**Filter fan for electrical cabinets, 230 V**

**Who needs it and why**
Panel builders cool cabinets that stand in dusty workshops. They need a fan that blows filtered room air in through the door. Warm air leaves by a separate outlet filter.

**Goals**
- 600 m³/h blowing free, 450 m³/h with an outlet filter fitted
- One person fits it from outside, with tools only for the wiring
- The mat is changed from outside without tools, with a pull of 30 N at most, and nothing comes loose to drop

**Must fit**
- Standard door cut-out 291 x 291 mm (+1/-0), sheet 1 to 2 mm
- Standard flat mat 284 x 284 mm, 12 mm thick
- 230 V, 50 Hz from a 6 A breaker; supply wires to 2.5 mm²

**Limits**
- 10 mm proud of the door, 140 mm deep behind its outer face
- 4 kg, as the fitter holds it in one hand
- 130 W input

**Duty and safety**
- Runs without a break for 35,000 hours, at -15 to +55 °C
- IP54 from the room's side
- A 12 mm test finger pushed with 10 N can't reach moving parts, from the cabinet or from the room with the mat out
- Metal that a hand can touch is earthed, small fixings apart
- A blocked fan must not overheat; terminals may be open, behind the locked door

**Business**
- 20,000 a year
- Factory cost 40 euros

---

**What the door leaves me**

The cut-out fixes the outline: everything behind the door has to pass a 291 mm square. The tight limit is depth. The mat needs a pocket, the fan needs blades and a motor, and a finger guard goes over the end, all within 140 mm. The loads from the weight are small. I expect about 4.7 kg, so 46 N hangs some 70 mm inside the sheet. That is 3.2 N·m, or about 11 N on the lower fixings over a height of 290 mm.

I put the fan behind the mat, so that it draws through the filter and blows into the cabinet. The cabinet then sits at a slight overpressure, and dust stays out of its other gaps.

**Motor inside the blades**

The mat's housing and the fan's carrier take the first 38 mm. The blades need 43 mm. A motor behind them, with a 34 mm stack and 12.5 mm of end turns on each side, takes 59 mm more. That makes 140 mm with no plate, clearance or guard. So the rotor goes outside the stator and the blades stand on the rotor. The cast ring ends at 118 mm and the guard at 127 mm.

The blades are about 250 mm across. At 600 m³/h the air passes the ring between hub and throat at 0.167 / 0.0436 = 3.8 m/s. A 200 mm fan on the same 92 mm hub would need 6.7 m/s, with three times the dynamic pressure. The throat is 253 mm across at its narrowest and leaves 2 to 3 mm at the tips. A square ring of 280 mm with a round tube in it has four free corners. The capacitor and the terminals share one of them, and cost no depth.

**Which motor**

An electronic motor would draw less, but it brings a circuit board. The brief allows 130 W and asks for 40 euros, so I choose a two-pole induction motor with a run capacitor. I estimate 60 W on the shaft at 2,550 rpm, which is 267 rad/s and 0.22 N·m. At 115 W input, 55 W is heat.

That heat decides the ring. A moulded plastic ring would be lighter, but it would insulate the stator. In die-cast aluminium, heat runs from the stack through the bearing tube and flange into four struts in the air stream. The rotor sheds the rest through its steel cup. A moulded impeller would wrap that cup in plastic, so I weld seven stamped steel blades straight onto it.

The stator has 12 slots, six for each winding, and an air gap of 0.4 mm. A one-piece glass-filled polyamide insulator is moulded through the stack. The cage is cast in A380, the alloy of the ring and flange. It conducts worse than pure aluminium, so the bars are large, 7 x 3 mm, and I accept 15% slip. A thermal protector feeds both windings and opens if the fan is blocked; the 6 A breaker is there only for a short circuit.

Torque goes from cage and stack into the cup and blades, so the shaft only guides. It runs in two 608 ball bearings. A wave spring preloads them with 30 N.

**Holding on to any sheet**

Screws would need holes and a second person. Instead, the housing has a sprung wing at each corner. If all tongues cleared 2 mm sheet, a 1 mm sheet would leave 1 mm of slack, and the 5 mm seal would be squeezed to 4 mm instead of 3. So each wing is slit into four tongues that clear 1.5, 2.2, 2.9 and 3.6 mm. Those that clear the sheet spring out behind it, and the seal stays squeezed by about a quarter to 40%, as long as they don't creep. The seal's push on them, on top of the weight, has yet to be worked out for ABS at +55 °C. The wall under the wings is closed.

**Mat, drops and fingers**

A lift-off grille is simple, but it can be dropped. Mine tips out 35° on two pins at its foot, and a trim frame snapped on over it keeps the pins in. Two sprung catches reach 1.8 mm behind the frame's top edge. I estimate that they let go at 24 N.

Twelve slats slope down and outward. Water that still reaches the mat meets an unbroken ledge 7 mm high and leaves by two channels of 25 x 1.5 mm, outside the seal. The mat lies on a moulded lattice with gaps of 6.5 mm, which also stops fingers while the mat is out. On the cabinet side, twelve wire rings at 11 mm pitch, in 2 mm wire, leave 9 mm.

**Making it**

20,000 a year pays for hard tools:
- Housing, frame, grille and carrier are moulded in flame-retardant ABS, the terminal saddle in polyamide. They need draft and even walls, and the frame's snap windows go right through its face so that the mould opens straight.
- Ring and flange are die cast. The flange's stack seat and both bearing seats are turned in one chucking, so they run true to each other.
- Laminations and blades are stamped, the cup is deep drawn, shaft and hub are turned. The blade's foot lies open to the laser.
- The guard is bent and welded wire, plated after welding.
- The seal is moulded foam, bonded into a groove; the mat is die-cut polyester fleece.

Bearings, spring, circlip, capacitor, protector, terminal strip and screws are bought.

**Order of assembly**

The stator is moulded, wound, varnished and pressed on the flange. The blades are welded on the cup, the hub is riveted in, then the stack with its cage is pressed in and welded. The hub is bored true to the stack's bore before the shaft goes in. The rotor slides into the flange, and the second bearing and the circlip close it. The motor is screwed into the ring; saddle, terminals, capacitor, wires and guard follow. The ring is bolted to the carrier. This whole fan clips into the housing on six hooks and two rests, and two screws at the top secure it. Mat, grille and frame go on last, in that order, because the frame traps the grille.

**Against the brief**

*Met by the sizes.* The body is 290.2 mm for the 291 mm cut-out. It stands 7 to 7.8 mm proud, where 10 is allowed, and 127 mm deep, where 140 is. The pocket takes the standard mat, though its corners are pressed in by up to 3 mm. The largest guard gap is 9 mm, and 6.5 mm on the room side, against a 12 mm finger. Fixing and mat change need no tools. The terminals take 2.5 mm².

*To be tested.* Air flow, both free and with an outlet filter; input, estimated at 115 W; the 24 N pull; the push with which one person snaps the fan into the door; IP54; guard and lattice under 10 N; the temperature range; the protector with a blocked fan; the earth path through the screws of flange, ring and guard. The 35,000 hours rest on the bearings' grease, which I take to last 40,000 but must still work out for the bearings' temperature in a +55 °C room, and on the capacitor, whose rated life is still to be checked.

*Missed.* Mass: about 4.7 kg against 4. Most of it is motor steel and castings. A lighter ring is the first place to look. The present one weighs about 1 kg and can't give up 0.7 kg alone, so the motor must get lighter too before release; how far has to be worked out, and input, cooling and air flow tested with it. The captive grille: it stays captive at best as long as nobody leans on it, which is the first weak spot below.

*Not costed.* The 40 euros. The motor without electronics, the hard tooling and the snap fixings serve it, but parts, labour and tools must be added up before release.

Two weak spots remain. The frame is meant to catch the grille's free fall, which no sum shows yet, and someone who leans on the open grille's top rail with 5 to 10 N may bend the frame for good. As the frame also keeps the pins in, the grille could then drop. Before release its stop must move from the frame to the housing and be worked out, together with the pins, for that fall and a leaning hand, which makes the housing's mould dearer. And the A380 cage costs speed that pure aluminium would keep. The model doesn't yet have the changes due before release: it still has the heavy ring and motor, the grille's stop on the frame, and pins not worked out for the fall or a leaning hand.

design.py (build123d, millimetres) builds the pieces and their assembly, and ends with product, the parts list, where each made piece names the folder of its shop programs. Its other words: bodies: what moves as one, the first standing still; joins: how the copies of a body hold; joints: a tree, each at 0 in the pose drawn; after: joints that move first; holds_by: the pair that keeps a setting, or hand, or load; flexible: thin and springy; stops: copies that meet at the end of a range; order: each copy with the way it comes from, and how far; show: about six seconds of the product at work; stands: false if it is held, hung or bolted down; mounted: what a wall, door or bench holds; part_of: the larger machine; in_place: wound, tied or threaded where it sits; limbs: a latch, tab or flap that bends as part of its piece; yearly: how many are made in a year; spec: the ratings, loads, sizes and flows of such a product; harnesses: wires and cables with their ends, holds and runs, cut to length. Part 1 of 2:

FILE: design.py
"""Slim enclosure filter fan, 230 V, with an external-rotor capacitor motor.

Pieces are built about the fan's axis: x right, y up, z into the cabinet, z = 0 on the outside of the cabinet's sheet.
The wall ring and what it carries have their x on the diagonal to the upper left corner.
"""
from functools import cache
from math import cos, radians, sin, tan

from build123d import *


DRAFT = 1
SLOPE = tan(radians(DRAFT))
WALL = 2
UP = (Align.CENTER, Align.CENTER, Align.MIN)
DOWN = (Align.CENTER, Align.CENTER, Align.MAX)

# Design frame
FACE, FACE_CHAMFER, FRONT = 320, 7, -7
FRAME_BACK = FRONT + WALL
OPENING = 279.4
END_SNAPS, SIDE_SNAPS, FRAME_BARB_W, FRAME_BARB = (-108, -40, 40, 108), (-108, -25, 70), 8, 1
PRY_Y, DRAIN_X, DRAIN_W = 116, 83.5, 25
DRAIN_Z = (FRAME_BACK - 0.5, FRAME_BACK + 1)  # the channel between frame and flange

# Housing: goes into the standard 291 x 291 filter cut-out of a sheet up to 3 thick
FLANGE, GROOVE_Z, LAND_Z = 315.2, -3, -1
BODY, BODY_END, POCKET = 290.2, 32.6, 284.6
SEAT_Z, SEAT_OPENING = 22, 270  # ledge for the mat
LATTICE_PITCH, LATTICE_RINGS, LATTICE_R, LATTICE_H = 8.5, 19, 168, 3
UPRIGHT_PITCH, UPRIGHT_H = 57.6, 4.5
CROSS_H, SPRUE_Y = 8.5, -64
WING_X, WING_SINK, WING_ROOT_Y, WING_ROOT_Z = 117, 2.8, 144.8, 30
TONGUE_W, TONGUE_PITCH = 5, 6.2
TONGUES = ((150, 3.6), (149.2, 2.9), (148.4, 2.2), (147.6, 1.5))  # height of the tip, and the sheet that it clears
HOOK_AT, HOOK_W, HOOK_Z, HOOK_TOP = 23, 9.5, 35.7, 37.7
HOOK_Y, HOOK_T, HOOK_BARB, HOOK_PLAY, HOOK_ROOM = 141, 1.4, 1.1, 0.3, 1.2
SCREW_EDGE, SCREW_AT = 140, 85
DIAMOND_R, DIAMOND = 179, (9.8, 15.8)
PEG_R, PEG_SIZE, PEG_TOP, FORK_W, FORK_SLOT = 180.2, (7.2, 15.4), 35.2, 9, 3.4
GASKET, GASKET_W, GASKET_R, GASKET_H = 307, 4, 6, 5
LABEL, LABEL_T, LABEL_X, LABEL_Z = (56, 11), 0.2, 0.5 - BODY / 2, 13.5

# Grille and mat
GRILLE_W, GRILLE_TOP, GRILLE_BACK = 277.4, 139, 12
SLATS, SLAT_PITCH, SLAT_Y, SLAT_RISE, GRILLE_RIBS, RIB_T = 12, 22.8, -136.8, 16, (-69, 0, 69), 1.8
PIVOT_Y, PIVOT_Z, PIN_D, PIN_END = -136.9, -2.3, 5, 141.9
GRILLE_FOOT, RAIL_Y = PIVOT_Y - PIN_D / 2, SLAT_Y + SLATS * SLAT_PITCH
GRILLE_HEEL = ((GRILLE_FOOT, PIVOT_Z), (GRILLE_FOOT + 0.3, PIVOT_Z - 1), (SLAT_Y, FRONT))
GRILLE_OPENS, STAY_R, STAY_END = 35, (20, 25), 141.6
EAR_X, EAR_W, EAR_TOP, EAR_Z = 127, 12, 142.5, GROOVE_Z - 0.2
PULL_X, PULL_Y = 34, 132.4
TOP_RIBS = sorted((*GRILLE_RIBS, -PULL_X, PULL_X))
CATCH_X, CATCH_W, CATCH_BARB, CATCH_SLIT, CATCH_BENDS = 40.5, 6, 2.5, 2.4, 5.5  # the two let go at a pull of 24 N
CATCH_TIP, CATCH_ROOT = PULL_X + RIB_T / 2 + CATCH_SLIT, GRILLE_RIBS[-1] - RIB_T / 2
MAT, MAT_T = 284, 12  # standard flat mat; the grille squeezes it to 10

# Fan carrier
CARRIER, CARRIER_T, CARRIER_BORE, RECESS_Z = 287, 2.4, 137, 35
SPACER_D, SPACER_L = 8, 5  # takes the bolt's preload off the plastic

# Wall ring
RING, RING_R, RING_Z, RING_DEPTH, RING_FLANGE = 280, 160, 38, 80, 3
RING_END, SPACER_Z = RING_Z + RING_DEPTH, RING_Z - SPACER_L
THROAT, THROAT_Z, TUBE_R, OUTLET_FLARE = 126.5, 110, 130, 8
INLET_R, INLET_Z, INLET_FLARE = 137, 55, 20
BOLT_R, PAD_Z, GUARD_PAD_Z, GUSSET_Y = 147.5, 44, 111, 18
SPARE_R, SPARE_ANGLES, SPARE_D = 145, (-15, 20), 3.8
STRUT_ANGLE, STRUT_OFFSET, STRUT_W, STRUT_H = 16.5, -19.5, 8.5, 6.5
CHANNEL_W, CHANNEL_Z, NOTCH_Y = 7.5, 112, 18.5
PLATE_R, PLATE_Z, MOTOR_SCREW_R, MOTOR_SCREW_ANGLE, MOTOR_SCREW_Z = 39.5, 113, 29, 25, 115.4
CAP_X, CAP_Y, CAP_Z, CAP_FLOOR, CAP_D, CAP_L, CAP_STUD = 143.5, -24, 108, 110.5, 25, 47, 12
STRIP_X, STRIP_Y, STRIP_Z, SADDLE = 136.5, 38.5, 79, (44, 23)
POLES, POLE_PITCH, STRIP_W, STRIP_BODY, STRIP_H, STRIP_WIRE_Z, STRIP_SCREW_Y = 4, 10, 19, 9, 15.5, 3.9, 4.8

# Motor: two poles, external rotor
MOTOR_R, SKIRT_Z, BOSS_Z, SEAT_R, SHOULDER_R, TUBE_BORE = 46, 94, 104, 13.5, 14.75, 9.5
BEARING_D, BEARING_W, SHAFT_D = 22, 7, 8  # 608
LOWER_BEARING_Z, UPPER_BEARING_Z, WAVE_H = 51, 102, 1.2
CLIP_Z, CLIP_GROOVE_D, CLIP_GROOVE_W = UPPER_BEARING_Z + BEARING_W, 7.6, 0.9  # DIN 471
SHAFT_Z, SHAFT_END, HUB_BORE, SHAFT_WAIST = 37.5, 111.5, 7, 7.9
STACK_Z, STACK_L, STATOR_R, AIR_GAP = 54, 34, 33.5, 0.4
STACK_END = STACK_Z + STACK_L
SLOTS, SLOT_IN, SLOT_OUT, TOOTH, SLOT_MOUTH = 12, 22.3, 31.5, 4.2, 2.4  # yokes at 1.5 T
LINER, INSULATOR_T, COLLAR_R, COIL_END = 0.85, 1, (15.3, 16.4), 12.5
WEDGE_W, WEDGE_T, WEDGE_OUT, SEPARATOR_T = 9.8, 0.5, 2.5, 0.3
WEDGE_X, WEDGE_L = SLOT_OUT - LINER - WEDGE_T, STACK_L + 2 * WEDGE_OUT
MAIN_HEAD, AUXILIARY_HEAD = (COLLAR_R[1], 22), (22 + SEPARATOR_T, 31.9)  # radii of the end turns, which enamelled wire fills to 62%
RAMP, RAMP_ARC = (5, 2.6), 82  # heights and width of the main coils where they run inward under the auxiliary end turns
BARS, BAR_R, BAR, SKEW = 17, 36.2, (7, 3), 20  # sized for the die-casting alloy: 15% slip at 60 W on the shaft
END_RING_R, END_RING_L = 42.4, 11  # runs inside the flange's skirt as a labyrinth
CUP_Z, CUP_END, CUP_T, CUP_FILLET = 37, 93, 1.5, 4.5
HUB_SPIGOT, HUB_FLANGE, HUB_NOSE, HUB_HEAD, HUB_HEAD_H, HUB_RECESS = 14, 22, 12, 16.5, 0.8, 11
GROMMET_AT, GROMMET_HOLE, GROMMET_T = (27, -12.5), 8, 1.5
EARTH_AT, EARTH_Z, PROTECTOR_ANGLE = (9, 27), 108, -124
STATOR_PRESS, ROTOR_PRESS, BEARING_PRESS, BEARING_PLAY, SHAFT_PRESS = 0.03, 0.1, 0.005, 0.02, 0.035
KNURL_Z = (62, 84)  # the stator grips only here, clear of the floating bearing's seat
STATOR_BORE, ROTOR_R, ROTOR_BORE = SEAT_R - STATOR_PRESS / 2, MOTOR_R - CUP_T + ROTOR_PRESS / 2, STATOR_R + AIR_GAP
RIM_STOCK, BORE_STOCK = 0.1, 0.2  # on the rotor stack as stamped
ROTOR_RIM = ((ROTOR_R - 0.3, 0), (ROTOR_R, 1), (ROTOR_R, STACK_L))  # with its lead-in

# Blades: 250 across
BLADES, BLADE_T, BLADE_PHASE = 7, 1, -6
BLADE_Z, BLADE_ANGLE, CAMBER_R, BLADE_BEND, BLADE_TILT = 72.5, 28, 260, 2, 30
BLADE_TIP, BLADE_FOOT = ((-49, 62.6), (-2, 67.7), (44.5, 64.4)), ((33, -17.5), (-2, -5.5), (-25, -8))  # arcs, seen along the press's stroke
BLADE_TRAILING, BLADE_LEADING = ((42.5, 8.5), (41, -9.5)), (-25, -2)

# Guard: arms and rings of one wire size
WIRE, GUARD_RINGS, GUARD_R, GUARD_PITCH, GUARD_Z = 2, 12, 14, 11, 126
ARM_HALF, CRANK_X, CRANK_R, CRANK_ANGLE = 3.3, 141, 3, 60
ARM_Z, ARM_FOOT_Z = GUARD_Z - WIRE, RING_END + WIRE / 2
CRANK_L = (ARM_Z - ARM_FOOT_Z - 2 * CRANK_R * (1 - cos(radians(CRANK_ANGLE)))) / sin(radians(CRANK_ANGLE))
CRANK_END = CRANK_X - 2 * CRANK_R * sin(radians(CRANK_ANGLE)) - CRANK_L * cos(radians(CRANK_ANGLE))
LEG_ENDS = (WIRE / 2 - ARM_HALF, WIRE / 2 + ARM_HALF)  # each leg butts on the next arm


def level(z):
    return Plane.XY.offset(z)


def outline(points, mode=Mode.ADD):
    """A polygon that faces the way of its sketch."""
    points = list(points)
    area = sum(a[0] * b[1] - a[1] * b[0] for a, b in zip(points, points[1:] + points[:1]))
    return Polygon(*(points if area > 0 else points[::-1]), align=None, mode=mode)


def octagon(size, corner):
    h = size / 2
    return outline((sx * x, sy * y) for sx, sy in ((1, 1), (-1, 1), (-1, -1), (1, -1)) for x, y in ((h, h - corner), (h - corner, h))[:: sx * sy])


def round_part(points):
    """A solid turned about z from (radius, z) points."""
    with BuildPart() as part:
        with BuildSketch(Plane.XZ):
            outline(points)
        revolve(axis=Axis.Z)
    return part.part


def drafted(width, depth, z0, z1, draft=DRAFT):
    """A block of that size at z0, which narrows toward z1."""
    with BuildPart() as block:
        with BuildSketch(level(z0)):
            Rectangle(width, depth)
        extrude(amount=z1 - z0, taper=draft)
    return block.part


def pin(d, z0, z1, draft=DRAFT):
    """A round boss or core pin of that diameter at z0, which narrows toward z1."""
    return round_part([(0, z0), (d / 2, z0), (d / 2 - abs(z1 - z0) * tan(radians(draft)), z1), (0, z1)])


def bar(points, width):
    """A profile of (y, z) points, so wide along x."""
    with BuildPart() as part:
        with BuildSketch(Plane.YZ):
            outline(points)
        extrude(amount=width / 2, both=True)
    return part.part


def on_sides(*points):
    """The given places on each of the four sides."""
    return [Rot(0, 0, 90 * side) * Pos(*point) for side in range(4) for point in points]


# ---------------------------------------------------------------- filter housing

FRAME_SNAPS = [Rot(0, 0, turn) * Pos(x, FLANGE / 2) for turn in (0, 180) for x in END_SNAPS] + [Pos(side * FLANGE / 2, y) * Rot(0, 0, -90 * side) for side in (1, -1) for y in SIDE_SNAPS]
HOOKS = [Rot(0, 0, turn) * Pos(x, HOOK_Y) for turn in (-90, 0, 90) for x in (-HOOK_AT, HOOK_AT)]
RESTS = [Rot(0, 0, 180) * Pos(x, HOOK_Y) for x in (-HOOK_AT, HOOK_AT)]
FORK, *PEGS = [Rot(0, 0, 135 + 90 * k) * Pos(PEG_R, 0) for k in range(4)]


def stepped_box(size, step_x, z0, z1):
    """The housing's plan, sunk at the four wings."""
    return drafted(size, size - 2 * WING_SINK, z0, z1) + drafted(2 * step_x, size, z0, z1)


def tongue_profile(top, tip):
    """(y, z) of a snap tongue: the underside from the root to the tip, then the back."""
    knee = (WING_ROOT_Y + top) / 2
    return [(WING_ROOT_Y - 1.6, WING_ROOT_Z), (knee - WALL, 12), (top - 3, tip), (top, tip + 0.6), (knee, 12), (WING_ROOT_Y, WING_ROOT_Z - 1)]


def tongue_x(k):
    return BODY / 2 - 0.9 - TONGUE_W / 2 - k * TONGUE_PITCH


def snap_wings():
    """Four tongues of stepped length at each corner: those that clear the sheet spring out behind it."""
    root = [(WING_ROOT_Y - 0.1, BODY_END), (WING_ROOT_Y - 4, BODY_END), (WING_ROOT_Y - 4, WING_ROOT_Z)]
    with BuildPart() as wings:
        for k, tongue in enumerate(TONGUES):
            add(bar(tongue_profile(*tongue) + root, TONGUE_W).moved(Pos(tongue_x(k), 0)))
        mirror(about=Plane.YZ)
        mirror(about=Plane.XZ)
    return wings.part


def lattice_hollow():
    return Pos(0, SPRUE_Y) * pin(10.5, SEAT_Z, HOOK_TOP - 2.6, 8)


def mat_lattice():
    """Rings on upright bars carry the mat, and keep fingers off the blades while it is out."""
    top = SEAT_Z + LATTICE_H
    with BuildPart() as lattice:
        radii = [LATTICE_PITCH * (k + 1) for k in range(LATTICE_RINGS)]
        rings = [round_part([(r - 1, SEAT_Z), (r + 1, SEAT_Z), (r + 0.8, top), (r - 0.8, top)]) for r in radii]
        uprights = [Pos(k * UPRIGHT_PITCH, 0) * drafted(2.4, POCKET, SEAT_Z, SEAT_Z + UPRIGHT_H, 2) for k in (-2, -1, 1, 2)]
        cross = [Rot(0, 0, angle) * drafted(POCKET, 3.2, SEAT_Z, SEAT_Z + CROSS_H, 2) for angle in (0, 90)]
        add([Pos(0, SPRUE_Y) * pin(16, SEAT_Z, HOOK_TOP, 8), *cross, *uprights, *rings])
        add(lattice_hollow(), mode=Mode.SUBTRACT)
        add(drafted(SEAT_OPENING + 4, SEAT_OPENING + 4, SEAT_Z, RING_Z, 5), mode=Mode.INTERSECT)
        add(pin(2 * LATTICE_R + 6, SEAT_Z, RING_Z, 5), mode=Mode.INTERSECT)
    return lattice.part


def drain_channels(z):  # from the mat's pocket down to the notches in the frame's rim, outside the gasket
    return [Pos(x, -FACE / 2) * drafted(DRAIN_W, FACE - POCKET, FRAME_BACK, z, 3) for x in (-DRAIN_X, DRAIN_X)]


def housing_flange():
    """With the gasket's groove between a land and an outer lip."""
    with BuildPart() as flange:
        with BuildSketch(level(FRAME_BACK)):
            octagon(FLANGE, FACE_CHAMFER - 1.2)
        extrude(amount=-FRAME_BACK)
        with BuildSketch(level(GROOVE_Z)):
            RectangleRounded(GASKET + GASKET_W + 1, GASKET + GASKET_W + 1, GASKET_R + GASKET_W / 2 + 0.5)
        extrude(amount=-GROOVE_Z, mode=Mode.SUBTRACT)
        with BuildSketch(level(GROOVE_Z)):
            RectangleRounded(GASKET - GASKET_W - 1, GASKET - GASKET_W - 1, GASKET_R - GASKET_W / 2 - 0.5)
        extrude(amount=LAND_Z - GROOVE_Z)
        with Locations((0, 0, GROOVE_Z)):
            Box(GASKET - GASKET_W - 5, GASKET - GASKET_W - 5, WALL, align=DOWN, mode=Mode.SUBTRACT)
        for side in (1, -1):  # under the wings the land falls outward and the lip is open
            with Locations(*[Rot(0, 0, 90 * side) * Pos(y, 0) for y in (-WING_ROOT_Y - 1.5, WING_ROOT_Y + 1.5)]):
                add(bar([(WING_X - 1, LAND_Z), (FLANGE / 2 + 1, LAND_Z - 0.5), (FLANGE / 2 + 1, 1), (WING_X - 1, 1)], 10), mode=Mode.SUBTRACT)
        with Locations(*FRAME_SNAPS):  # barbs for the design frame
            add(bar([(-1, FRAME_BACK), (0, FRAME_BACK), (FRAME_BARB, GROOVE_Z - 0.4), (FRAME_BARB, GROOVE_Z), (-1, GROOVE_Z)], FRAME_BARB_W))
        add(drain_channels(DRAIN_Z[1]), mode=Mode.SUBTRACT)
    return flange.part


def hook_taper():
    """The sides that a hook and its window share."""
    return drafted(HOOK_W + 1.4, 6, SEAT_Z, HOOK_TOP, 3)


@cache
def housing_pocket():
    """The mat's pocket, the hollows of the pegs and the windows under the hooks. The lower ledge is unbroken, and dams water."""
    with BuildPart() as pocket:
        add(stepped_box(POCKET, WING_X - WALL, GROOVE_Z, SEAT_Z))
        with Locations(*HOOKS):
            add(Pos(0, -1.9) * drafted(HOOK_W + 4, 4, SEAT_Z, HOOK_Z, 0.5) & hook_taper())
        with Locations(*PEGS):
            add(drafted(PEG_SIZE[0] - 3.6, PEG_SIZE[1] - 3.6, SEAT_Z, PEG_TOP - WALL))
    return pocket.part


@cache
def make_housing():
    ledge = SEAT_Z + WALL
    with BuildPart() as housing:
        add([housing_flange(), stepped_box(BODY, WING_X, LAND_Z - 1, BODY_END)])
        add(stepped_box(POCKET, WING_X - WALL, BODY_END, ledge), mode=Mode.SUBTRACT)
        with BuildSketch(level(SEAT_Z)):
            Rectangle(SEAT_OPENING, SEAT_OPENING)
            Circle(LATTICE_R, mode=Mode.INTERSECT)
        extrude(amount=WALL, mode=Mode.SUBTRACT)
        with Locations((LABEL_X, 0, LABEL_Z)):  # sunk seat for the label
            Box(2, LABEL[0] + 2, LABEL[1] + 2, align=(Align.MAX, Align.CENTER, Align.CENTER), mode=Mode.SUBTRACT)
        with Locations(*on_sides((SCREW_EDGE, -SCREW_AT), (SCREW_EDGE, SCREW_AT))):  # screw bosses, hooks and pegs for the carrier
            add(pin(7.4, ledge, BODY_END))
            add(pin(2.8, BODY_END, ledge, 0.5), mode=Mode.SUBTRACT)
        with Locations(*HOOKS):  # each springs from the ledge, free of the wall
            add(drafted(HOOK_W + 4, 2 * (HOOK_T + HOOK_ROOM), BODY_END, ledge, 0.5), mode=Mode.SUBTRACT)
            add(bar([(HOOK_T, ledge), (HOOK_T - 0.2, HOOK_TOP), (-0.1, HOOK_TOP), (-HOOK_BARB, HOOK_Z + 0.4), (-HOOK_BARB, ledge)], 2 * HOOK_W) & hook_taper())
        with Locations(*RESTS):  # the fan's weight presses the carrier's lower edge home on these
            add(bar([(0, ledge), (WALL + 0.4, ledge), (WALL + 0.2, HOOK_TOP), (0.8, HOOK_TOP), (0.12, HOOK_Z)], HOOK_W))
        with Locations(*PEGS):
            add(drafted(*PEG_SIZE, ledge, PEG_TOP))
        add(FORK * (drafted(PEG_SIZE[0], FORK_W, ledge, PEG_TOP) - Pos(2.5, 0) * drafted(PEG_SIZE[0], FORK_SLOT, PEG_TOP, ledge)))
        add(housing_pocket(), mode=Mode.SUBTRACT)
        add([*pivot_stops(), snap_wings(), mat_lattice()])
    return housing.part


def pivot_stops():  # the grille's pins lie between these and the design frame
    return [Pos(side * (POCKET / 2 - 1.2), PIVOT_Y + 0.5) * drafted(4, 1.7, SEAT_Z, PIVOT_Z + PIN_D / 2 + 0.2, 0.5) for side in (1, -1)]


@cache
def make_gasket():
    with BuildPart() as gasket:
        with BuildSketch():
            RectangleRounded(GASKET + GASKET_W, GASKET + GASKET_W, GASKET_R + GASKET_W / 2)
            RectangleRounded(GASKET - GASKET_W, GASKET - GASKET_W, GASKET_R - GASKET_W / 2, mode=Mode.SUBTRACT)
        extrude(amount=GASKET_H)
        fillet(gasket.edges().group_by(Axis.Z)[-1], 0.45 * GASKET_W)
    return gasket.part


def make_label():
    with BuildPart() as label:
        with BuildSketch():
            RectangleRounded(*LABEL, 0.5)
        extrude(amount=LABEL_T)
    return label.part


def frame_eyes():  # for the housing's barbs; cored through the face in place of lifters
    eye = bar([(-0.25, FRONT), (FRAME_BARB + 0.25, FRONT), (FRAME_BARB + 0.2, GROOVE_Z + 0.05), (0, GROOVE_Z + 0.05)], FRAME_BARB_W + 2)
    return [place * eye for place in FRAME_SNAPS]


def frame_notches():
    """A screwdriver slot in each side of the rim, and two drains below."""
    return [notch for side in (1, -1) for notch in (Pos(side * FACE / 2, PRY_Y) * drafted(6, 4, 0, FRAME_BACK, 3), Pos(side * DRAIN_X, -FACE / 2) * drafted(DRAIN_W + 0.6, 6, 0, FRAME_BACK, 3))]


@cache
def make_design_frame():
    with BuildPart() as frame:
        with BuildSketch():
            octagon(FACE, FACE_CHAMFER)
        extrude(amount=FRONT, taper=DRAFT)
        with BuildSketch():
            octagon(FACE - 2 * WALL, FACE_CHAMFER - 1.2)
        extrude(amount=FRAME_BACK, taper=DRAFT, mode=Mode.SUBTRACT)
        add([drafted(OPENING, OPENING, FRAME_BACK, FRONT, -DRAFT), *frame_eyes(), *frame_notches(), *drain_channels(DRAIN_Z[0])], mode=Mode.SUBTRACT)
        add(Pos(0, -OPENING / 2, FRONT) * bar([(0.5, 0), (0.5, WALL), (-0.8, WALL), (-1.6, 0)], OPENING), mode=Mode.SUBTRACT)  # the sill falls outward, clear of the grille's heel
        with Locations((0, OPENING / 2)), GridLocations(2 * EAR_X, 0, 2, 1):  # notches for the grille's ears
            add(drafted(EAR_W + 2, 2 * (EAR_TOP + 1) - OPENING, FRAME_BACK, FRONT, -DRAFT), mode=Mode.SUBTRACT)
        with Locations((0, PIVOT_Y + PIN_D + 0.2)), GridLocations(OPENING + WALL + 0.4, 0, 2, 1):  # roofs over the grille's pins
            add(drafted(WALL, PIN_D, FRAME_BACK, 0))
        with Locations((0, 0, FRONT)), GridLocations((FACE + OPENING) / 2, SLAT_PITCH, 2, SLATS):  # grooves that carry the slats' lines on
            Box(14, 3, 0.5, align=UP, mode=Mode.SUBTRACT)
    return frame.part


def grille_bays(ribs, z0, z1):
    """The room between the cheeks and those ribs."""
    edge = GRILLE_W / 2 - RIB_T
    spans = zip((-edge, *(x + RIB_T / 2 for x in ribs)), (*(x - RIB_T / 2 for x in ribs), edge))
    return Part([Pos((x0 + x1) / 2, 0) * drafted(x1 - x0, FACE, z0, z1, 0.5) for x0, x1 in spans])


@cache
def louvre_gaps(side):
    """The room between the slats that opens to the front (side -1) or to the mat (side 1). Each slat ends in a hook that catches drops."""
    back, hook = GRILLE_BACK, SLAT_RISE + 4.7
    if side < 0:
        gap = [(2.6, FRONT), (SLAT_RISE + 1.1, back - 1.8), (hook - 1.6, back - 1.8), (hook - 1.4, back - 3.5), (hook, back - 3.5), (SLAT_PITCH, FRONT)]
        rows = [(k, gap) for k in range(SLATS)]
    else:
        gap = [(SLAT_PITCH, FRONT), (hook, back - 3.5), (hook - 0.2, back)]
        rows = [(k, gap + [(SLAT_PITCH + (SLAT_RISE if k < SLATS - 1 else 0.2), back)]) for k in range(SLATS)]
        rows.append((0, [(0, FRONT), (SLAT_RISE, back), (-5, back), (-5, FRONT)]))
    bays, top_bays = (grille_bays(ribs, *(FRONT, back)[::-side]) for ribs in (GRILLE_RIBS, TOP_RIBS))
    return [gap for k, points in rows for gap in (Pos(0, SLAT_Y + k * SLAT_PITCH) * bar(points, GRILLE_W) & (bays if k < SLATS - 1 else top_bays)).solids()]


@cache
def pull_hollows():
    """The room behind the finger lip and under the catches' tips, and the slits that free these from the top rail."""
    room = bar([(PULL_Y, FRAME_BACK), (RAIL_Y + 0.1, FRAME_BACK), (RAIL_Y + 0.3, GRILLE_BACK), (PULL_Y - 0.9, GRILLE_BACK)], 2 * PULL_X)
    room += bar([(PULL_Y, FRAME_BACK), (RAIL_Y, FRAME_BACK), (RAIL_Y, GRILLE_BACK), (PULL_Y - 0.9, GRILLE_BACK)], GRILLE_W) & drafted(CATCH_TIP + CATCH_ROOT, FACE, GRILLE_BACK, FRONT, 3)
    slits = [Pos(side * (CATCH_TIP - CATCH_SLIT / 2), GRILLE_TOP - 1) * drafted(CATCH_SLIT, 5, GRILLE_BACK, FRONT, 0.5) for side in (1, -1)]
    return [*(room & grille_bays(TOP_RIBS, GRILLE_BACK, FRONT)).solids(), *slits]


def stay_profile():
    """(y, z) of a stay lug, whose face lies flat on the frame's back when the grille is open."""
    swing = Pos(0, PIVOT_Y, PIVOT_Z) * Rot(GRILLE_OPENS, 0, 0)
    near, far = ((swing * Pos(0, r, FRAME_BACK - PIVOT_Z)).position for r in STAY_R)
    return [(near.Y - WALL, near.Z), (near.Y, near.Z), (far.Y, far.Z), (far.Y, GRILLE_BACK), (near.Y - WALL, GRILLE_BACK)]


@cache
def make_grille():
    with BuildPart() as grille:
        add(bar([(GRILLE_TOP, FRONT), (GRILLE_TOP - 0.5, GRILLE_BACK), (GRILLE_FOOT + 0.5, GRILLE_BACK), *GRILLE_HEEL], GRILLE_W))
        add(louvre_gaps(-1) + louvre_gaps(1), mode=Mode.SUBTRACT)
        for side in (1, -1):  # pivot pins and stay lugs
            cheek = Plane.YZ.offset(side * GRILLE_W / 2)
            with BuildSketch(cheek), Locations((PIVOT_Y, PIVOT_Z)):
                Circle(PIN_D / 2 - 0.1)
            extrude(amount=side * (PIN_END - GRILLE_W / 2))
            with BuildSketch(cheek):
                outline(stay_profile())
            extrude(amount=side * (STAY_END - GRILLE_W / 2))
        with Locations((0, GRILLE_TOP, EAR_Z)), GridLocations(2 * CATCH_X, 0, 2, 1):  # barbs: 45 degrees behind the frame, 24 on the way in
            add(bar([(-1, -CATCH_BARB - 1), (CATCH_BARB, 0), (CATCH_BARB - 0.1, 0.6), (-1, 8.2)], CATCH_W))
        with GridLocations(2 * EAR_X, 0, 2, 1):  # ears that meet the housing when the grille is shut
            add(bar([(GRILLE_TOP - 1, FRONT), (EAR_TOP - 0.1, FRONT), (EAR_TOP, EAR_Z), (GRILLE_TOP - 1, EAR_Z)], EAR_W))
        add(bar([(PULL_Y + 0.5, FRONT), (PULL_Y, FRAME_BACK), (GRILLE_TOP - 1, FRAME_BACK), (GRILLE_TOP - 1, FRONT)], 2 * PULL_X))  # finger lip
        add(pull_hollows(), mode=Mode.SUBTRACT)
    return grille.part


def make_filter_mat():
    with BuildPart() as mat:
        with BuildSketch():
            RectangleRounded(MAT, MAT, 5)
        extrude(amount=MAT_T)
    return mat.part


CARRIER_SCREWS = on_sides((SCREW_EDGE, -SCREW_AT), (SCREW_EDGE, SCREW_AT))
CARRIER_NOTCHES = on_sides((CARRIER / 2, 4.5 - HOOK_AT), (CARRIER / 2, HOOK_AT - 4.5))


@cache
def carrier_hollow():
    """The room behind the plate, inside its skirt."""
    with BuildPart() as hollow:
        with BuildSketch(level(BODY_END)):
            octagon(CARRIER - 2 * WALL, 2)
            with Locations(*CARRIER_NOTCHES):
                outline([(1, -17.5), (1, 17.5), (-5.2, 9), (-5.2, -9)], Mode.SUBTRACT)
            with Locations(*CARRIER_SCREWS):
                Circle(6.8, mode=Mode.SUBTRACT)
            with PolarLocations(DIAMOND_R, 4, 45):
                Rectangle(DIAMOND[0] + 3.2, DIAMOND[1] + 3.2, mode=Mode.SUBTRACT)
        extrude(amount=RING_Z - CARRIER_T - BODY_END)
    return hollow.part


@cache
def make_carrier():
    under, ledge = RING_Z - CARRIER_T, HOOK_Y - HOOK_PLAY - CARRIER / 2
    with BuildPart() as carrier:
        with BuildSketch(level(BODY_END)):
            octagon(CARRIER, 3)
        extrude(amount=RING_Z - BODY_END, taper=DRAFT)
        add(carrier_hollow(), mode=Mode.SUBTRACT)
        Cylinder(CARRIER_BORE, 2 * RING_END, mode=Mode.SUBTRACT)
        with BuildSketch(level(under)):  # notches with a ledge for the hooks
            with Locations(*CARRIER_NOTCHES):
                outline([(1, -15), (1, 15), (ledge - HOOK_BARB, 9.3), (ledge - HOOK_BARB, -9.3)])
        extrude(amount=CARRIER_T, mode=Mode.SUBTRACT)
        with BuildSketch(level(BODY_END)):
            with Locations(*CARRIER_NOTCHES):
                outline([(1, -15), (1, 15), (ledge, 10), (ledge, -10)])
        extrude(amount=under - BODY_END, mode=Mode.SUBTRACT)
        with BuildSketch(level(RECESS_Z)):  # sunk screw seats
            with Locations(*CARRIER_SCREWS):
                SlotCenterPoint((4, 0), (0, 0), 9.6)
        extrude(amount=RING_Z - RECESS_Z, mode=Mode.SUBTRACT)
        with Locations(*CARRIER_SCREWS):
            Cylinder(1.9, 2 * RING_END, mode=Mode.SUBTRACT)
        with PolarLocations(DIAMOND_R, 4, 45):  # diamond windows that sit on the housing's pegs
            add(drafted(*DIAMOND, RING_Z, BODY_END), mode=Mode.SUBTRACT)
        with PolarLocations(BOLT_R, 4, 45):  # bosses round the bolts' spacers, with play for heat
            add(pin(13, under, SPACER_Z))
            add(pin(SPACER_D + 0.6, RING_Z, SPACER_Z, 0.5), mode=Mode.SUBTRACT)
    return carrier.part


# ---------------------------------------------------------------- wall ring

STRUTS = [Rot(0, 0, STRUT_ANGLE + 90 * k) * Pos(0, STRUT_OFFSET) for k in range(4)]
MOTOR_SCREWS = [Rot(0, 0, MOTOR_SCREW_ANGLE + 90 * k) * Pos(MOTOR_SCREW_R, 0) for k in range(4)]
SPARE_HOLES = [Rot(0, 0, angle + 90 * k) * Pos(SPARE_R, 0) for k in range(4) for angle in SPARE_ANGLES]
STRIP = Location(Plane((STRIP_X, STRIP_Y, STRIP_Z), x_dir=(0, 0, 1), z_dir=(1, 0, 0)))
STRIP_FIXINGS = [Pos(-POLE_PITCH, 0), Pos(POLE_PITCH, 0)]


def ring_bore(grown=0):
    """The air passage: flared at both ends, and drafted from the throat to the inlet."""
    throat, mouth, lip = THROAT + grown, (INLET_R + grown, RING_Z + grown / 2), (THROAT + OUTLET_FLARE, RING_END - grown)
    with BuildPart() as bore:
        with BuildSketch(Plane.XZ):
            with BuildLine():
                Polyline(lip, (lip[0], RING_END + 1), (0, RING_END + 1), (0, RING_Z - 1), (mouth[0], RING_Z - 1), mouth)
                RadiusArc(mouth, (throat + 1, INLET_Z), INLET_FLARE)
                Line((throat + 1, INLET_Z), (throat, THROAT_Z))
                RadiusArc((throat, THROAT_Z), lip, OUTLET_FLARE - grown)
            make_face()
        revolve(axis=Axis.Z)
    return bore.part


def rib(points, y, thick=3.4):
    """An outside rib from (x, z) points, which thins along x."""
    sides = [Face(Wire.make_polygon([(x, y + side * (thick / 2 - (x - TUBE_R) * SLOPE), z) for x, z in points])) for side in (1, -1)]
    return Solid.make_loft([face.outer_wire() for face in sides], ruled=True)


def round_strut():
    half, shoulder = STRUT_W / 2, THROAT_Z + 2.7
    with BuildPart() as strut:
        with BuildSketch(Plane.YZ.offset(20)):
            with BuildLine():
                Polyline((0.2 - half, shoulder), (-half, THROAT_Z), (half, THROAT_Z), (half - 0.2, shoulder))
                ThreePointArc((half - 0.2, shoulder), (0, THROAT_Z + STRUT_H), (0.2 - half, shoulder))
            make_face()
        extrude(amount=120, dir=(1, 0, 0))
    return strut.part


@cache
def plate_hollow():
    """The dish behind the motor plate."""
    return round_part([(0, THROAT_Z), (PLATE_R + 0.5, THROAT_Z), (PLATE_R - 1, PLATE_Z), (0, PLATE_Z)])


@cache
def ring_front_cuts():
    """Cable notch, and the capacitor's sunk seat with its slot."""
    with BuildPart() as cuts:
        add(Pos(144, NOTCH_Y) * drafted(42, 9.5, RING_END, CHANNEL_Z, 3))
        with BuildSketch(level(RING_END)):
            with Locations((CAP_X + 9.5, CAP_Y)):
                RectangleRounded(40, 20.5, 7)
        extrude(amount=CAP_FLOOR - RING_END, taper=3)
        with BuildSketch(level(CAP_FLOOR)):
            SlotCenterPoint((CAP_X + 10, CAP_Y), (CAP_X, CAP_Y), 8.6)  # M8 stud
        extrude(amount=CAP_Z - CAP_FLOOR)
    return cuts.part


@cache
def make_wall_ring(machined=True):
    rear, front = RING_Z + RING_FLANGE, RING_END - RING_FLANGE
    with BuildPart() as spider:
        add(round_part([(0, THROAT_Z), (PLATE_R + 4, THROAT_Z), (PLATE_R + 3.8, PLATE_Z), (PLATE_R, RING_END), (0, RING_END)]))
        with Locations(*STRUTS[1:]):
            add(round_strut())
        add(STRUTS[0] * Pos(85, 0) * drafted(110, CHANNEL_W + 5, THROAT_Z, RING_END, 2))  # the cable's strut
        add(STRUTS[0] * Pos(66, CHANNEL_W / 2 + 3) * drafted(7, 5, THROAT_Z, RING_END - 3, 2))  # lug beside the cable tie
    with BuildPart() as ring:
        with BuildSketch(Plane.XZ) as section:
            with BuildLine():
                Polyline((TUBE_R, INLET_Z + 1), (TUBE_R, front - 0.5), (RING_R, front + 0.2), (RING_R, RING_END), (0, RING_END), (0, RING_Z), (RING_R, RING_Z), (RING_R, rear - 0.2), (INLET_R, rear + 0.4))
                RadiusArc((INLET_R, rear + 0.4), (TUBE_R, INLET_Z + 1), INLET_FLARE - 1)
            make_face()
            fillet(section.vertices().sort_by_distance((TUBE_R, front))[0], OUTLET_FLARE - 3)
            fillet(section.vertices().sort_by_distance((INLET_R, rear))[0], 3)
        revolve(axis=Axis.Z)
        with PolarLocations(RING / 2 - 4, 4, 45):  # a rib from flange to flange on each side
            with Locations((0, 0, RING_Z + 1)):
                Box(16, 3.6, RING_DEPTH - 2, align=UP)
        Box(RING, RING, 4 * RING_END, rotation=(0, 0, 45), mode=Mode.INTERSECT)
        with PolarLocations(0, 4):  # corners: a rib between two gussets
            add(rib([(125, rear - 1), (141, rear - 1), (141, 52), (134, 60), (134, 99), (141, 107), (141, front + 1), (125, front + 1)], 0))
        with Locations(*on_sides((0, -GUSSET_Y), (0, GUSSET_Y))[1:]):  # none behind the capacitor
            add(rib([(125, rear - 1), (153, rear - 1), (153, rear), (125, 59)], 0))
        for z0, z1 in ((rear - 1, PAD_Z), (front + 1, GUARD_PAD_Z)):  # pads for the bolts and the guard's screws
            with BuildSketch(level(z0)):
                with PolarLocations(BOLT_R, 4):
                    Circle(5.5)
                    outline([(0, -5.5), (0, 5.5), (-22, 6.5), (-22, -6.5)])
            extrude(amount=z1 - z0)
        with BuildSketch(level(CAP_Z)):  # under the capacitor's seat
            outline([(120, CAP_Y - 13.5), (RING_R, CAP_Y - 12.3), (RING_R, CAP_Y + 12.3), (120, CAP_Y + 13.5)])
            Circle(RING_R, mode=Mode.INTERSECT)
        extrude(amount=front + 1 - CAP_Z)
        with Locations(*[STRIP * place for place in STRIP_FIXINGS]):  # bosses under the terminal saddle
            add(pin(8, -18, -WALL, 2))
        add(ring_bore() - spider.part, mode=Mode.SUBTRACT)
        add([plate_hollow(), ring_front_cuts()], mode=Mode.SUBTRACT)
        add(STRUTS[0] * Pos(80, 0) * drafted(100, CHANNEL_W, RING_END, CHANNEL_Z, 3), mode=Mode.SUBTRACT)
        with BuildSketch(level(PLATE_Z)) as window:  # the cable comes up through the plate
            outline([(17.5, -12.5), (36, -31), (44, -31), (38, -5), (21, -4.5)])
            fillet(window.vertices().sort_by(Axis.X)[:2], 4)
        extrude(amount=RING_END - PLATE_Z, taper=-3, mode=Mode.SUBTRACT)
        with Locations(*SPARE_HOLES):
            add([pin(SPARE_D, RING_Z, rear + 1), pin(SPARE_D, RING_END, front - 1)], mode=Mode.SUBTRACT)
        with PolarLocations(BOLT_R, 4):
            add(pin(4.8, RING_Z, PAD_Z, 2), mode=Mode.SUBTRACT)
        with Locations(*MOTOR_SCREWS):
            add([pin(8.2, RING_END, MOTOR_SCREW_Z, 3), pin(4.7, MOTOR_SCREW_Z, PLATE_Z, 3)], mode=Mode.SUBTRACT)
        if machined:
            with Locations((0, 0, GUARD_PAD_Z)), PolarLocations(BOLT_R, 4):
                Cylinder(2, RING_END - GUARD_PAD_Z, align=UP, mode=Mode.SUBTRACT)  # M4
            with Locations(*[STRIP * place for place in STRIP_FIXINGS]):
                add(round_part([(0, 0), (1.5, 0), (1.5, -9.5), (1.25, -9.5), (1.25, -11.5), (0, -12.25)]), mode=Mode.SUBTRACT)  # M3
    return ring.part


def ring_tube():
    """The wall ring's tube, as the saddle lies on it."""
    with BuildPart() as tube:
        with Locations(STRIP.inverse()):
            Cylinder(TUBE_R, 4 * RING_END)
    return tube.part


def saddle_hollow():
    return drafted(SADDLE[0] - 2.6, SADDLE[1] - 2.6, -20, -WALL)


@cache
def make_terminal_saddle():
    with BuildPart() as saddle:
        add(drafted(SADDLE[0] + 0.7, SADDLE[1] + 0.7, -20, 0))
        add([saddle_hollow(), ring_tube()], mode=Mode.SUBTRACT)
        with Locations(*STRIP_FIXINGS):
            Cylinder(1.7, 10, mode=Mode.SUBTRACT)
    return saddle.part


# ---------------------------------------------------------------- motor

@cache
def make_stator_flange(stock=0):
    """With stock: the casting, drafted and without its tapped holes."""
    r, s, lean = BEARING_D / 2, stock, 0.9 * stock
    lower, waist = LOWER_BEARING_Z + BEARING_W + WAVE_H, STACK_END
    if stock:
        bore = [(r - s + 0.1, PLATE_Z + s), (r - s - 0.2, UPPER_BEARING_Z + s), (TUBE_BORE - s + 0.1, UPPER_BEARING_Z + s), (TUBE_BORE - s - 0.4, waist - 5), (TUBE_BORE - s + 0.1, lower - s), (r - s - 0.2, lower - s), (r - s + 0.1, LOWER_BEARING_Z - s)]
        nose = [(SEAT_R + s - 0.1, LOWER_BEARING_Z - s)]
    else:
        seat = r + BEARING_PLAY / 2
        bore = [(seat + 0.4, PLATE_Z), (seat, PLATE_Z - 0.4), (seat, UPPER_BEARING_Z), (TUBE_BORE, UPPER_BEARING_Z), (TUBE_BORE, lower), (seat, lower), (seat, LOWER_BEARING_Z + 0.4), (seat + 0.4, LOWER_BEARING_Z)]
        nose = [(SEAT_R - 0.2, LOWER_BEARING_Z), (SEAT_R - 0.2, KNURL_Z[0] - 1), (SEAT_R, KNURL_Z[0])]
    under, shoulder = PLATE_Z - 3, THROAT_Z - 1
    with BuildPart() as flange:
        add(round_part(bore + nose + [
            (SEAT_R + s + lean, STACK_END - s), (SHOULDER_R, STACK_END - s), (SHOULDER_R + 0.4, under - 1.5), (SHOULDER_R + 1.9, under),
            (PLATE_R - 3.5, under), (PLATE_R - 2, shoulder - 2.5), (MOTOR_R - 2.8, shoulder - 2.5), (MOTOR_R - 2.5, SKIRT_Z),
            (MOTOR_R + s, SKIRT_Z), (MOTOR_R + 0.4 * s, shoulder), (PLATE_R + 0.3, shoulder), (PLATE_R - 1.7 - 0.5 * s, PLATE_Z + s)]))
        with Locations(*MOTOR_SCREWS):
            add(pin(9, under + 1, BOSS_Z, 3))
        with Locations(EARTH_AT):
            add(pin(10, under + 1, EARTH_Z - s, 3))
        with Locations(GROMMET_AT):
            add([pin(13, under - 1, PLATE_Z - GROMMET_T, 3), pin(GROMMET_HOLE, PLATE_Z - GROMMET_T, PLATE_Z + 1, 0)], mode=Mode.SUBTRACT)
        if not stock:
            with Locations(*MOTOR_SCREWS, Pos(*EARTH_AT)):
                Cylinder(2, 4 * PLATE_Z, mode=Mode.SUBTRACT)  # M4
    return flange.part


def slot_outline(inset=0, wedge=0):
    """A stator slot between parallel teeth, along x."""
    half = radians(180 / SLOTS)
    ends = [(x, x * tan(half) - (TOOTH / 2 + inset) / cos(half)) for x in (SLOT_IN + inset, SLOT_OUT - inset - wedge)]
    return ends + [(x, -y) for x, y in ends[::-1]]


@cache
def make_stator_stack(stock=0):
    """With stock: before its bore is ground."""
    with BuildPart() as stack:
        with BuildSketch():
            Circle(STATOR_R)
            Circle(STATOR_BORE - stock, mode=Mode.SUBTRACT)
            with PolarLocations(0, SLOTS):
                outline(slot_outline(), Mode.SUBTRACT)
            with PolarLocations(STATOR_R, SLOTS):
                Rectangle(6, SLOT_MOUTH, mode=Mode.SUBTRACT)
        extrude(amount=STACK_L)
    return stack.part


@cache
def insulator_slots():
    """The room inside the slot liners and the slots' mouths, drafted from the middle of the stack."""
    with BuildPart() as slots:
        with BuildSketch(level(STACK_L / 2)):
            with PolarLocations(0, SLOTS):
                outline(slot_outline(LINER))
        extrude(amount=STACK_L / 2 + INSULATOR_T, both=True, taper=-0.5)
        with BuildSketch(level(STACK_L / 2)):
            with PolarLocations(SLOT_OUT, SLOTS):
                Rectangle(5, SLOT_MOUTH + 0.1)
        extrude(amount=STACK_L / 2 + INSULATOR_T, both=True, taper=-0.5)
    return slots.part


@cache
def make_stator_insulator():
    """Moulded through the stack in one piece: seamless slot liners, two end plates, and collars between the wire and the tube."""
    r0, r1 = COLLAR_R
    with BuildPart() as insulator:
        with BuildSketch():
            with PolarLocations(0, SLOTS):
                outline(slot_outline())
        extrude(amount=STACK_L)
        for z, out, high in ((0, -1, COIL_END), (STACK_L, 1, COIL_END + 2)):
            plate = [(r0, 0), (STATOR_R, 0), (STATOR_R, INSULATOR_T), (r1, INSULATOR_T), (r1 - 0.18, high), (r0 + 0.18, high)]
            add(round_part([(r, z + out * h) for r, h in plate]))
        add(insulator_slots(), mode=Mode.SUBTRACT)
    return insulator.part


def make_slot_wedge():
    """Pushed in over the coil, under the liner's lips."""
    with BuildPart() as wedge:
        with BuildSketch():
            RectangleRounded(WEDGE_L, WEDGE_W, 1)
        extrude(amount=WEDGE_T)
    return wedge.part


def coil_sides(first_slot, beyond):
    """What lies in the slots: two poles of three slots each."""
    with BuildPart() as sides:
        with BuildSketch(level(-beyond)):
            with Locations(*[Rot(0, 0, 360 / SLOTS * (first_slot + k) + pole) for k in range(3) for pole in (0, 180)]):
                outline(slot_outline(LINER + 0.03, WEDGE_T))
        extrude(amount=STACK_L + 2 * beyond)
    return sides.part


def at_both_ends(points, arc=360, slot=1):
    """A section of (radius, height over the stack) turned all round, or over an arc about that slot and the opposite one."""
    starts = [0] if arc == 360 else [360 / SLOTS * slot - arc / 2 + pole for pole in (0, 180)]
    with BuildPart() as ends:
        for start in starts:
            with BuildSketch(Plane.XZ.rotated((0, 0, start))):
                outline((r, STACK_L + h) for r, h in points)
            revolve(axis=Axis.Z, revolution_arc=arc)
        mirror(about=level(STACK_L / 2))
    return ends.part


def coil_head(r0, r1, h0, h1):
    return at_both_ends([(r0, h0), (r1, h1), (r1, COIL_END - 0.5), (r1 - 0.5, COIL_END), (r0 + 0.5, COIL_END), (r0, COIL_END - 0.5)])


def make_main_winding():  # the room that the wire fills, without the lacing cord
    """Wound first; its end turns are pressed inward on the collars."""
    (r0, r1), (r2, r3) = MAIN_HEAD, (AUXILIARY_HEAD[0], WEDGE_X - 0.2)
    with BuildPart() as coil:
        add(coil_head(r0, r1, INSULATOR_T, INSULATOR_T))
        add(at_both_ends([(r1 - 1, INSULATOR_T), (r3, INSULATOR_T), (r3, RAMP[1]), (r2, RAMP[0]), (r1 - 1, RAMP[0])], RAMP_ARC))
        add(coil_sides(0, WEDGE_OUT - 0.5))
    return coil.part


def make_auxiliary_winding():  # the room that the wire fills, without the lacing cord
    """Its end turns lie round the main ones, on the separators."""
    with BuildPart() as coil:
        add(coil_head(*AUXILIARY_HEAD, *(h + SEPARATOR_T for h in RAMP)))
        add(coil_sides(3, RAMP[0] + 1))
    return coil.part


def make_phase_separator():
    """Class F tape round the main end turns, turned out over the coils of both poles."""
    r0, (r1, r2), (h1, h2), t = MAIN_HEAD[1], AUXILIARY_HEAD, RAMP, SEPARATOR_T
    with BuildPart() as separator:
        add(at_both_ends([(r0, h1), (r1, h1), (r1, COIL_END), (r0, COIL_END)]))
        add(at_both_ends([(r0, INSULATOR_T), (r1, INSULATOR_T), (r1, h1), (r0, h1)], 179 - RAMP_ARC, 4))
        add(at_both_ends([(r1, h1), (r2, h2), (r2, h2 + t), (r1, h1 + t)], RAMP_ARC + 16))
        split(bisect_by=level(STACK_L / 2))
    return separator.part


@cache
def rotor_bars():
    with BuildSketch() as slot:
        with Locations((BAR_R, 0)):
            SlotOverall(*BAR, rotation=90)
    skewed = Solid.extrude_linear_with_rotation(slot.face(), (0, 0, 0), (0, 0, STACK_L), SKEW)
    return [Rot(0, 0, 360 / BARS * k) * skewed for k in range(BARS)]


@cache
def make_rotor_stack(rim_stock=0, bore_stock=0):
    """With stock: before its rim and its bore are ground."""
    rim = [(ROTOR_R + rim_stock, 0), (ROTOR_R + rim_stock, STACK_L)] if rim_stock else ROTOR_RIM
    with BuildPart() as stack:
        add(round_part([(ROTOR_BORE - bore_stock, 0), *rim, (ROTOR_BORE - bore_stock, STACK_L)]))
        add(rotor_bars(), mode=Mode.SUBTRACT)
    return stack.part


@cache
def make_rotor_cage():
    """The long end ring stands on the cup's floor, which sets the stack's depth."""
    r0, r1, floor, top = ROTOR_BORE + 0.4, MOTOR_R - CUP_T - 1.3, CUP_Z + CUP_T - STACK_Z, STACK_L + END_RING_L
    with BuildPart() as cage:
        add(round_part([(r0, 0), (r1, 0), (r1 - 0.3, floor + 3), (MOTOR_R - CUP_T - CUP_FILLET, floor), (r0 + 0.6, floor)]))
        add(round_part([(r0, STACK_L), (END_RING_R, STACK_L), (END_RING_R - 0.3, top), (r0 + 0.5, top)]))
        add(rotor_bars())
    return cage.part


def cup_form(r, z, corner):
    with BuildPart() as form:
        with Locations((0, 0, z)):
            Cylinder(r, CUP_END + 20 - z, align=UP)
        fillet(form.edges().sort_by(Axis.Z)[0], corner)
    return form.part


@cache
def make_rotor_cup():
    with BuildPart() as cup:
        add(cup_form(MOTOR_R, CUP_Z, CUP_FILLET + CUP_T))
        add(cup_form(MOTOR_R - CUP_T, CUP_Z + CUP_T, CUP_FILLET), mode=Mode.SUBTRACT)
        split(bisect_by=level(CUP_END), keep=Keep.BOTTOM)
        Hole(HUB_SPIGOT / 2 + 0.02)
    return cup.part


def make_rotor_hub(riveted=True):
    """Its collar is rolled over the cup's bottom."""
    bore, spigot, recess, floor = HUB_BORE / 2, HUB_SPIGOT / 2, HUB_RECESS / 2, CUP_Z + CUP_T
    if riveted:
        collar = [(recess, CUP_Z - HUB_HEAD_H), (HUB_HEAD / 2, CUP_Z - HUB_HEAD_H), (HUB_HEAD / 2, CUP_Z), (spigot, CUP_Z)]
    else:
        tip = CUP_Z - round(HUB_HEAD_H * (HUB_HEAD**2 - HUB_RECESS**2) / (HUB_SPIGOT**2 - HUB_RECESS**2), 1)
        collar = [(recess, tip), (spigot, tip)]
    return round_part([(bore, CUP_Z), (recess, CUP_Z), *collar, (spigot, floor), (HUB_FLANGE / 2, floor), (HUB_FLANGE / 2, floor + 2), (HUB_NOSE / 2, floor + 2), (HUB_NOSE / 2, LOWER_BEARING_Z), (bore, LOWER_BEARING_Z)])

def shaft_steps():
    """(radius, z) of what is ground: the spigot, the shoulder that stops on the hub, and two k5 journals with a waist between."""
    spigot, r, waist = (HUB_BORE + SHAFT_PRESS) / 2, (SHAFT_D + BEARING_PRESS) / 2, SHAFT_WAIST / 2
    z0, z1 = LOWER_BEARING_Z + BEARING_W, UPPER_BEARING_Z
    return [(spigot, SHAFT_Z + 0.5), (spigot, LOWER_BEARING_Z), (r, LOWER_BEARING_Z), (r, z0), (waist, z0 + 1), (waist, z1 - 1), (r, z1), (r, SHAFT_END - 0.5)]


def make_shaft():
    with BuildPart() as shaft:
        add(round_part([(0, SHAFT_Z), (HUB_BORE / 2 - 0.5, SHAFT_Z), *shaft_steps(), (SHAFT_D / 2 - 0.5, SHAFT_END), (0, SHAFT_END)]))
        with Locations((0, 0, CLIP_Z - 0.1)):
            add(make_washer(CLIP_GROOVE_D, SHAFT_D + 1, CLIP_GROOVE_W), mode=Mode.SUBTRACT)
    return shaft.part


PITCH_SIN, PITCH_COS = sin(radians(BLADE_ANGLE)), cos(radians(BLADE_ANGLE))
BLADE_PULL = Vector(1, 0, 0) * sin(radians(BLADE_TILT)) + Vector(0, PITCH_SIN, -PITCH_COS) * cos(radians(BLADE_TILT))
BLADE = Location(Plane((MOTOR_R, 0, BLADE_Z), x_dir=Vector(0, PITCH_COS, PITCH_SIN), z_dir=BLADE_PULL))  # a blade's own z is the press's stroke


def camber(grown):
    with BuildPart() as drum:
        with Locations((0, -CAMBER_R * PITCH_SIN, BLADE_Z + CAMBER_R * PITCH_COS)):
            Cylinder(CAMBER_R + grown, 600, rotation=(0, 90, 0))
    return drum.part


@cache
def blade_form(depth):
    """What lies behind the cambered vane and outside the foot, from that depth in the sheet."""
    r, wrap = MOTOR_R + depth, radians(45)
    with BuildPart() as form:
        with BuildSketch(level(-90)):
            with BuildLine():
                tangent = [(r * cos(wrap) - 70 * sin(wrap), side * (r * sin(wrap) + 70 * cos(wrap))) for side in (1, -1)]
                ThreePointArc((r * cos(wrap), -r * sin(wrap)), (r, 0), (r * cos(wrap), r * sin(wrap)))
                Polyline((r * cos(wrap), r * sin(wrap)), tangent[0], (220, tangent[0][1]), (220, tangent[1][1]), tangent[1], (r * cos(wrap), -r * sin(wrap)))
            make_face()
        extrude(amount=300)
        add(camber(depth), mode=Mode.SUBTRACT)
        root = form.faces().sort_by(Axis.Z)[-1].edges().filter_by(lambda e: e.center().X < r + 1 and abs(e.center().Y) < 80)
        fillet(root, BLADE_BEND + BLADE_T - depth)
    return form.part


@cache
def make_blade():
    with BuildPart() as blade:
        with BuildSketch():
            with BuildLine():
                ThreePointArc(*BLADE_TIP)
                Polyline(BLADE_TIP[-1], *BLADE_TRAILING, BLADE_FOOT[0])
                ThreePointArc(*BLADE_FOOT)
                Polyline(BLADE_FOOT[-1], BLADE_LEADING, BLADE_TIP[0])
            make_face()
        extrude(amount=50, both=True)
        add(BLADE.inverse() * blade_form(0), mode=Mode.INTERSECT)
        add(BLADE.inverse() * blade_form(BLADE_T), mode=Mode.SUBTRACT)
    return blade.part


# ---------------------------------------------------------------- guard

def guard_radius(k):
    return GUARD_R + (k - 1) * GUARD_PITCH


def make_guard_ring(k):  # butt welded, drawn as plain wire
    """The k-th ring from the middle."""
    with BuildPart() as ring:
        Torus(guard_radius(k), WIRE / 2)
    return ring.part


def make_guard_arm():
    """A hairpin, cranked down to its screw."""
    knee = CRANK_R * tan(radians(CRANK_ANGLE / 2))
    with BuildPart() as arm:
        with BuildLine() as path:
            for y, end in zip((ARM_HALF, -ARM_HALF), LEG_ENDS):
                FilletPolyline((end, y, ARM_Z), (CRANK_END + knee, y, ARM_Z), (CRANK_X - knee, y, ARM_FOOT_Z), (BOLT_R, y, ARM_FOOT_Z), radius=CRANK_R)
            ThreePointArc((BOLT_R, ARM_HALF, ARM_FOOT_Z), (BOLT_R + ARM_HALF, 0, ARM_FOOT_Z), (BOLT_R, -ARM_HALF, ARM_FOOT_Z))
        with BuildSketch(Plane.YZ.offset(LEG_ENDS[0])):
            with Locations((ARM_HALF, ARM_Z)):
                Circle(WIRE / 2)
        sweep(path=path.wire())
    return arm.part


# ---------------------------------------------------------------- bought parts

def make_pan_screw(d, length, head, high, point=0.0):
    with BuildPart() as screw:
        Cylinder(head / 2, high, align=UP)
        fillet(screw.edges().sort_by(Axis.Z)[-1], 0.55 * high)
        add(round_part([(0, 0), (d / 2, 0), (d / 2, (point or 0.12 * d) - length), (0.1 * d if point else 0.38 * d, -length), (0, -length)]))
        for plane in (Plane.XZ, Plane.YZ):  # cross recess
            with BuildSketch(plane):
                outline([(-0.55 * d, high), (-0.15 * d, 0.3 * high), (0.15 * d, 0.3 * high), (0.55 * d, high)])
            extrude(amount=0.12 * d, both=True, mode=Mode.SUBTRACT)
    return screw.part


def make_motor_screw():
    with BuildPart() as screw:
        add(round_part([(0, -10), (1.55, -10), (2, -9.5), (2, 0), (3.8, 0), (3.8, 0.35), (3.2, 1.3), (1.6, 2.2), (0, 2.2)]))
        with BuildSketch(level(2.2)):
            RegularPolygon(1.25, 6, major_radius=False)
        extrude(amount=-1.5, mode=Mode.SUBTRACT)
    return screw.part


def hexagon(flats, high):
    with BuildPart() as head:
        with BuildSketch():
            RegularPolygon(flats / 2, 6, major_radius=False)
        extrude(amount=high)
        add(round_part([(0, 0), (flats / 2, 0), (0.6 * flats, 0.06 * flats), (0.6 * flats, high - 0.06 * flats), (flats / 2, high), (0, high)]), mode=Mode.INTERSECT)
    return head.part


def make_nut(d, flats, high):
    with BuildPart() as nut:
        add(hexagon(flats, high))
        Hole(d / 2)
    return nut.part
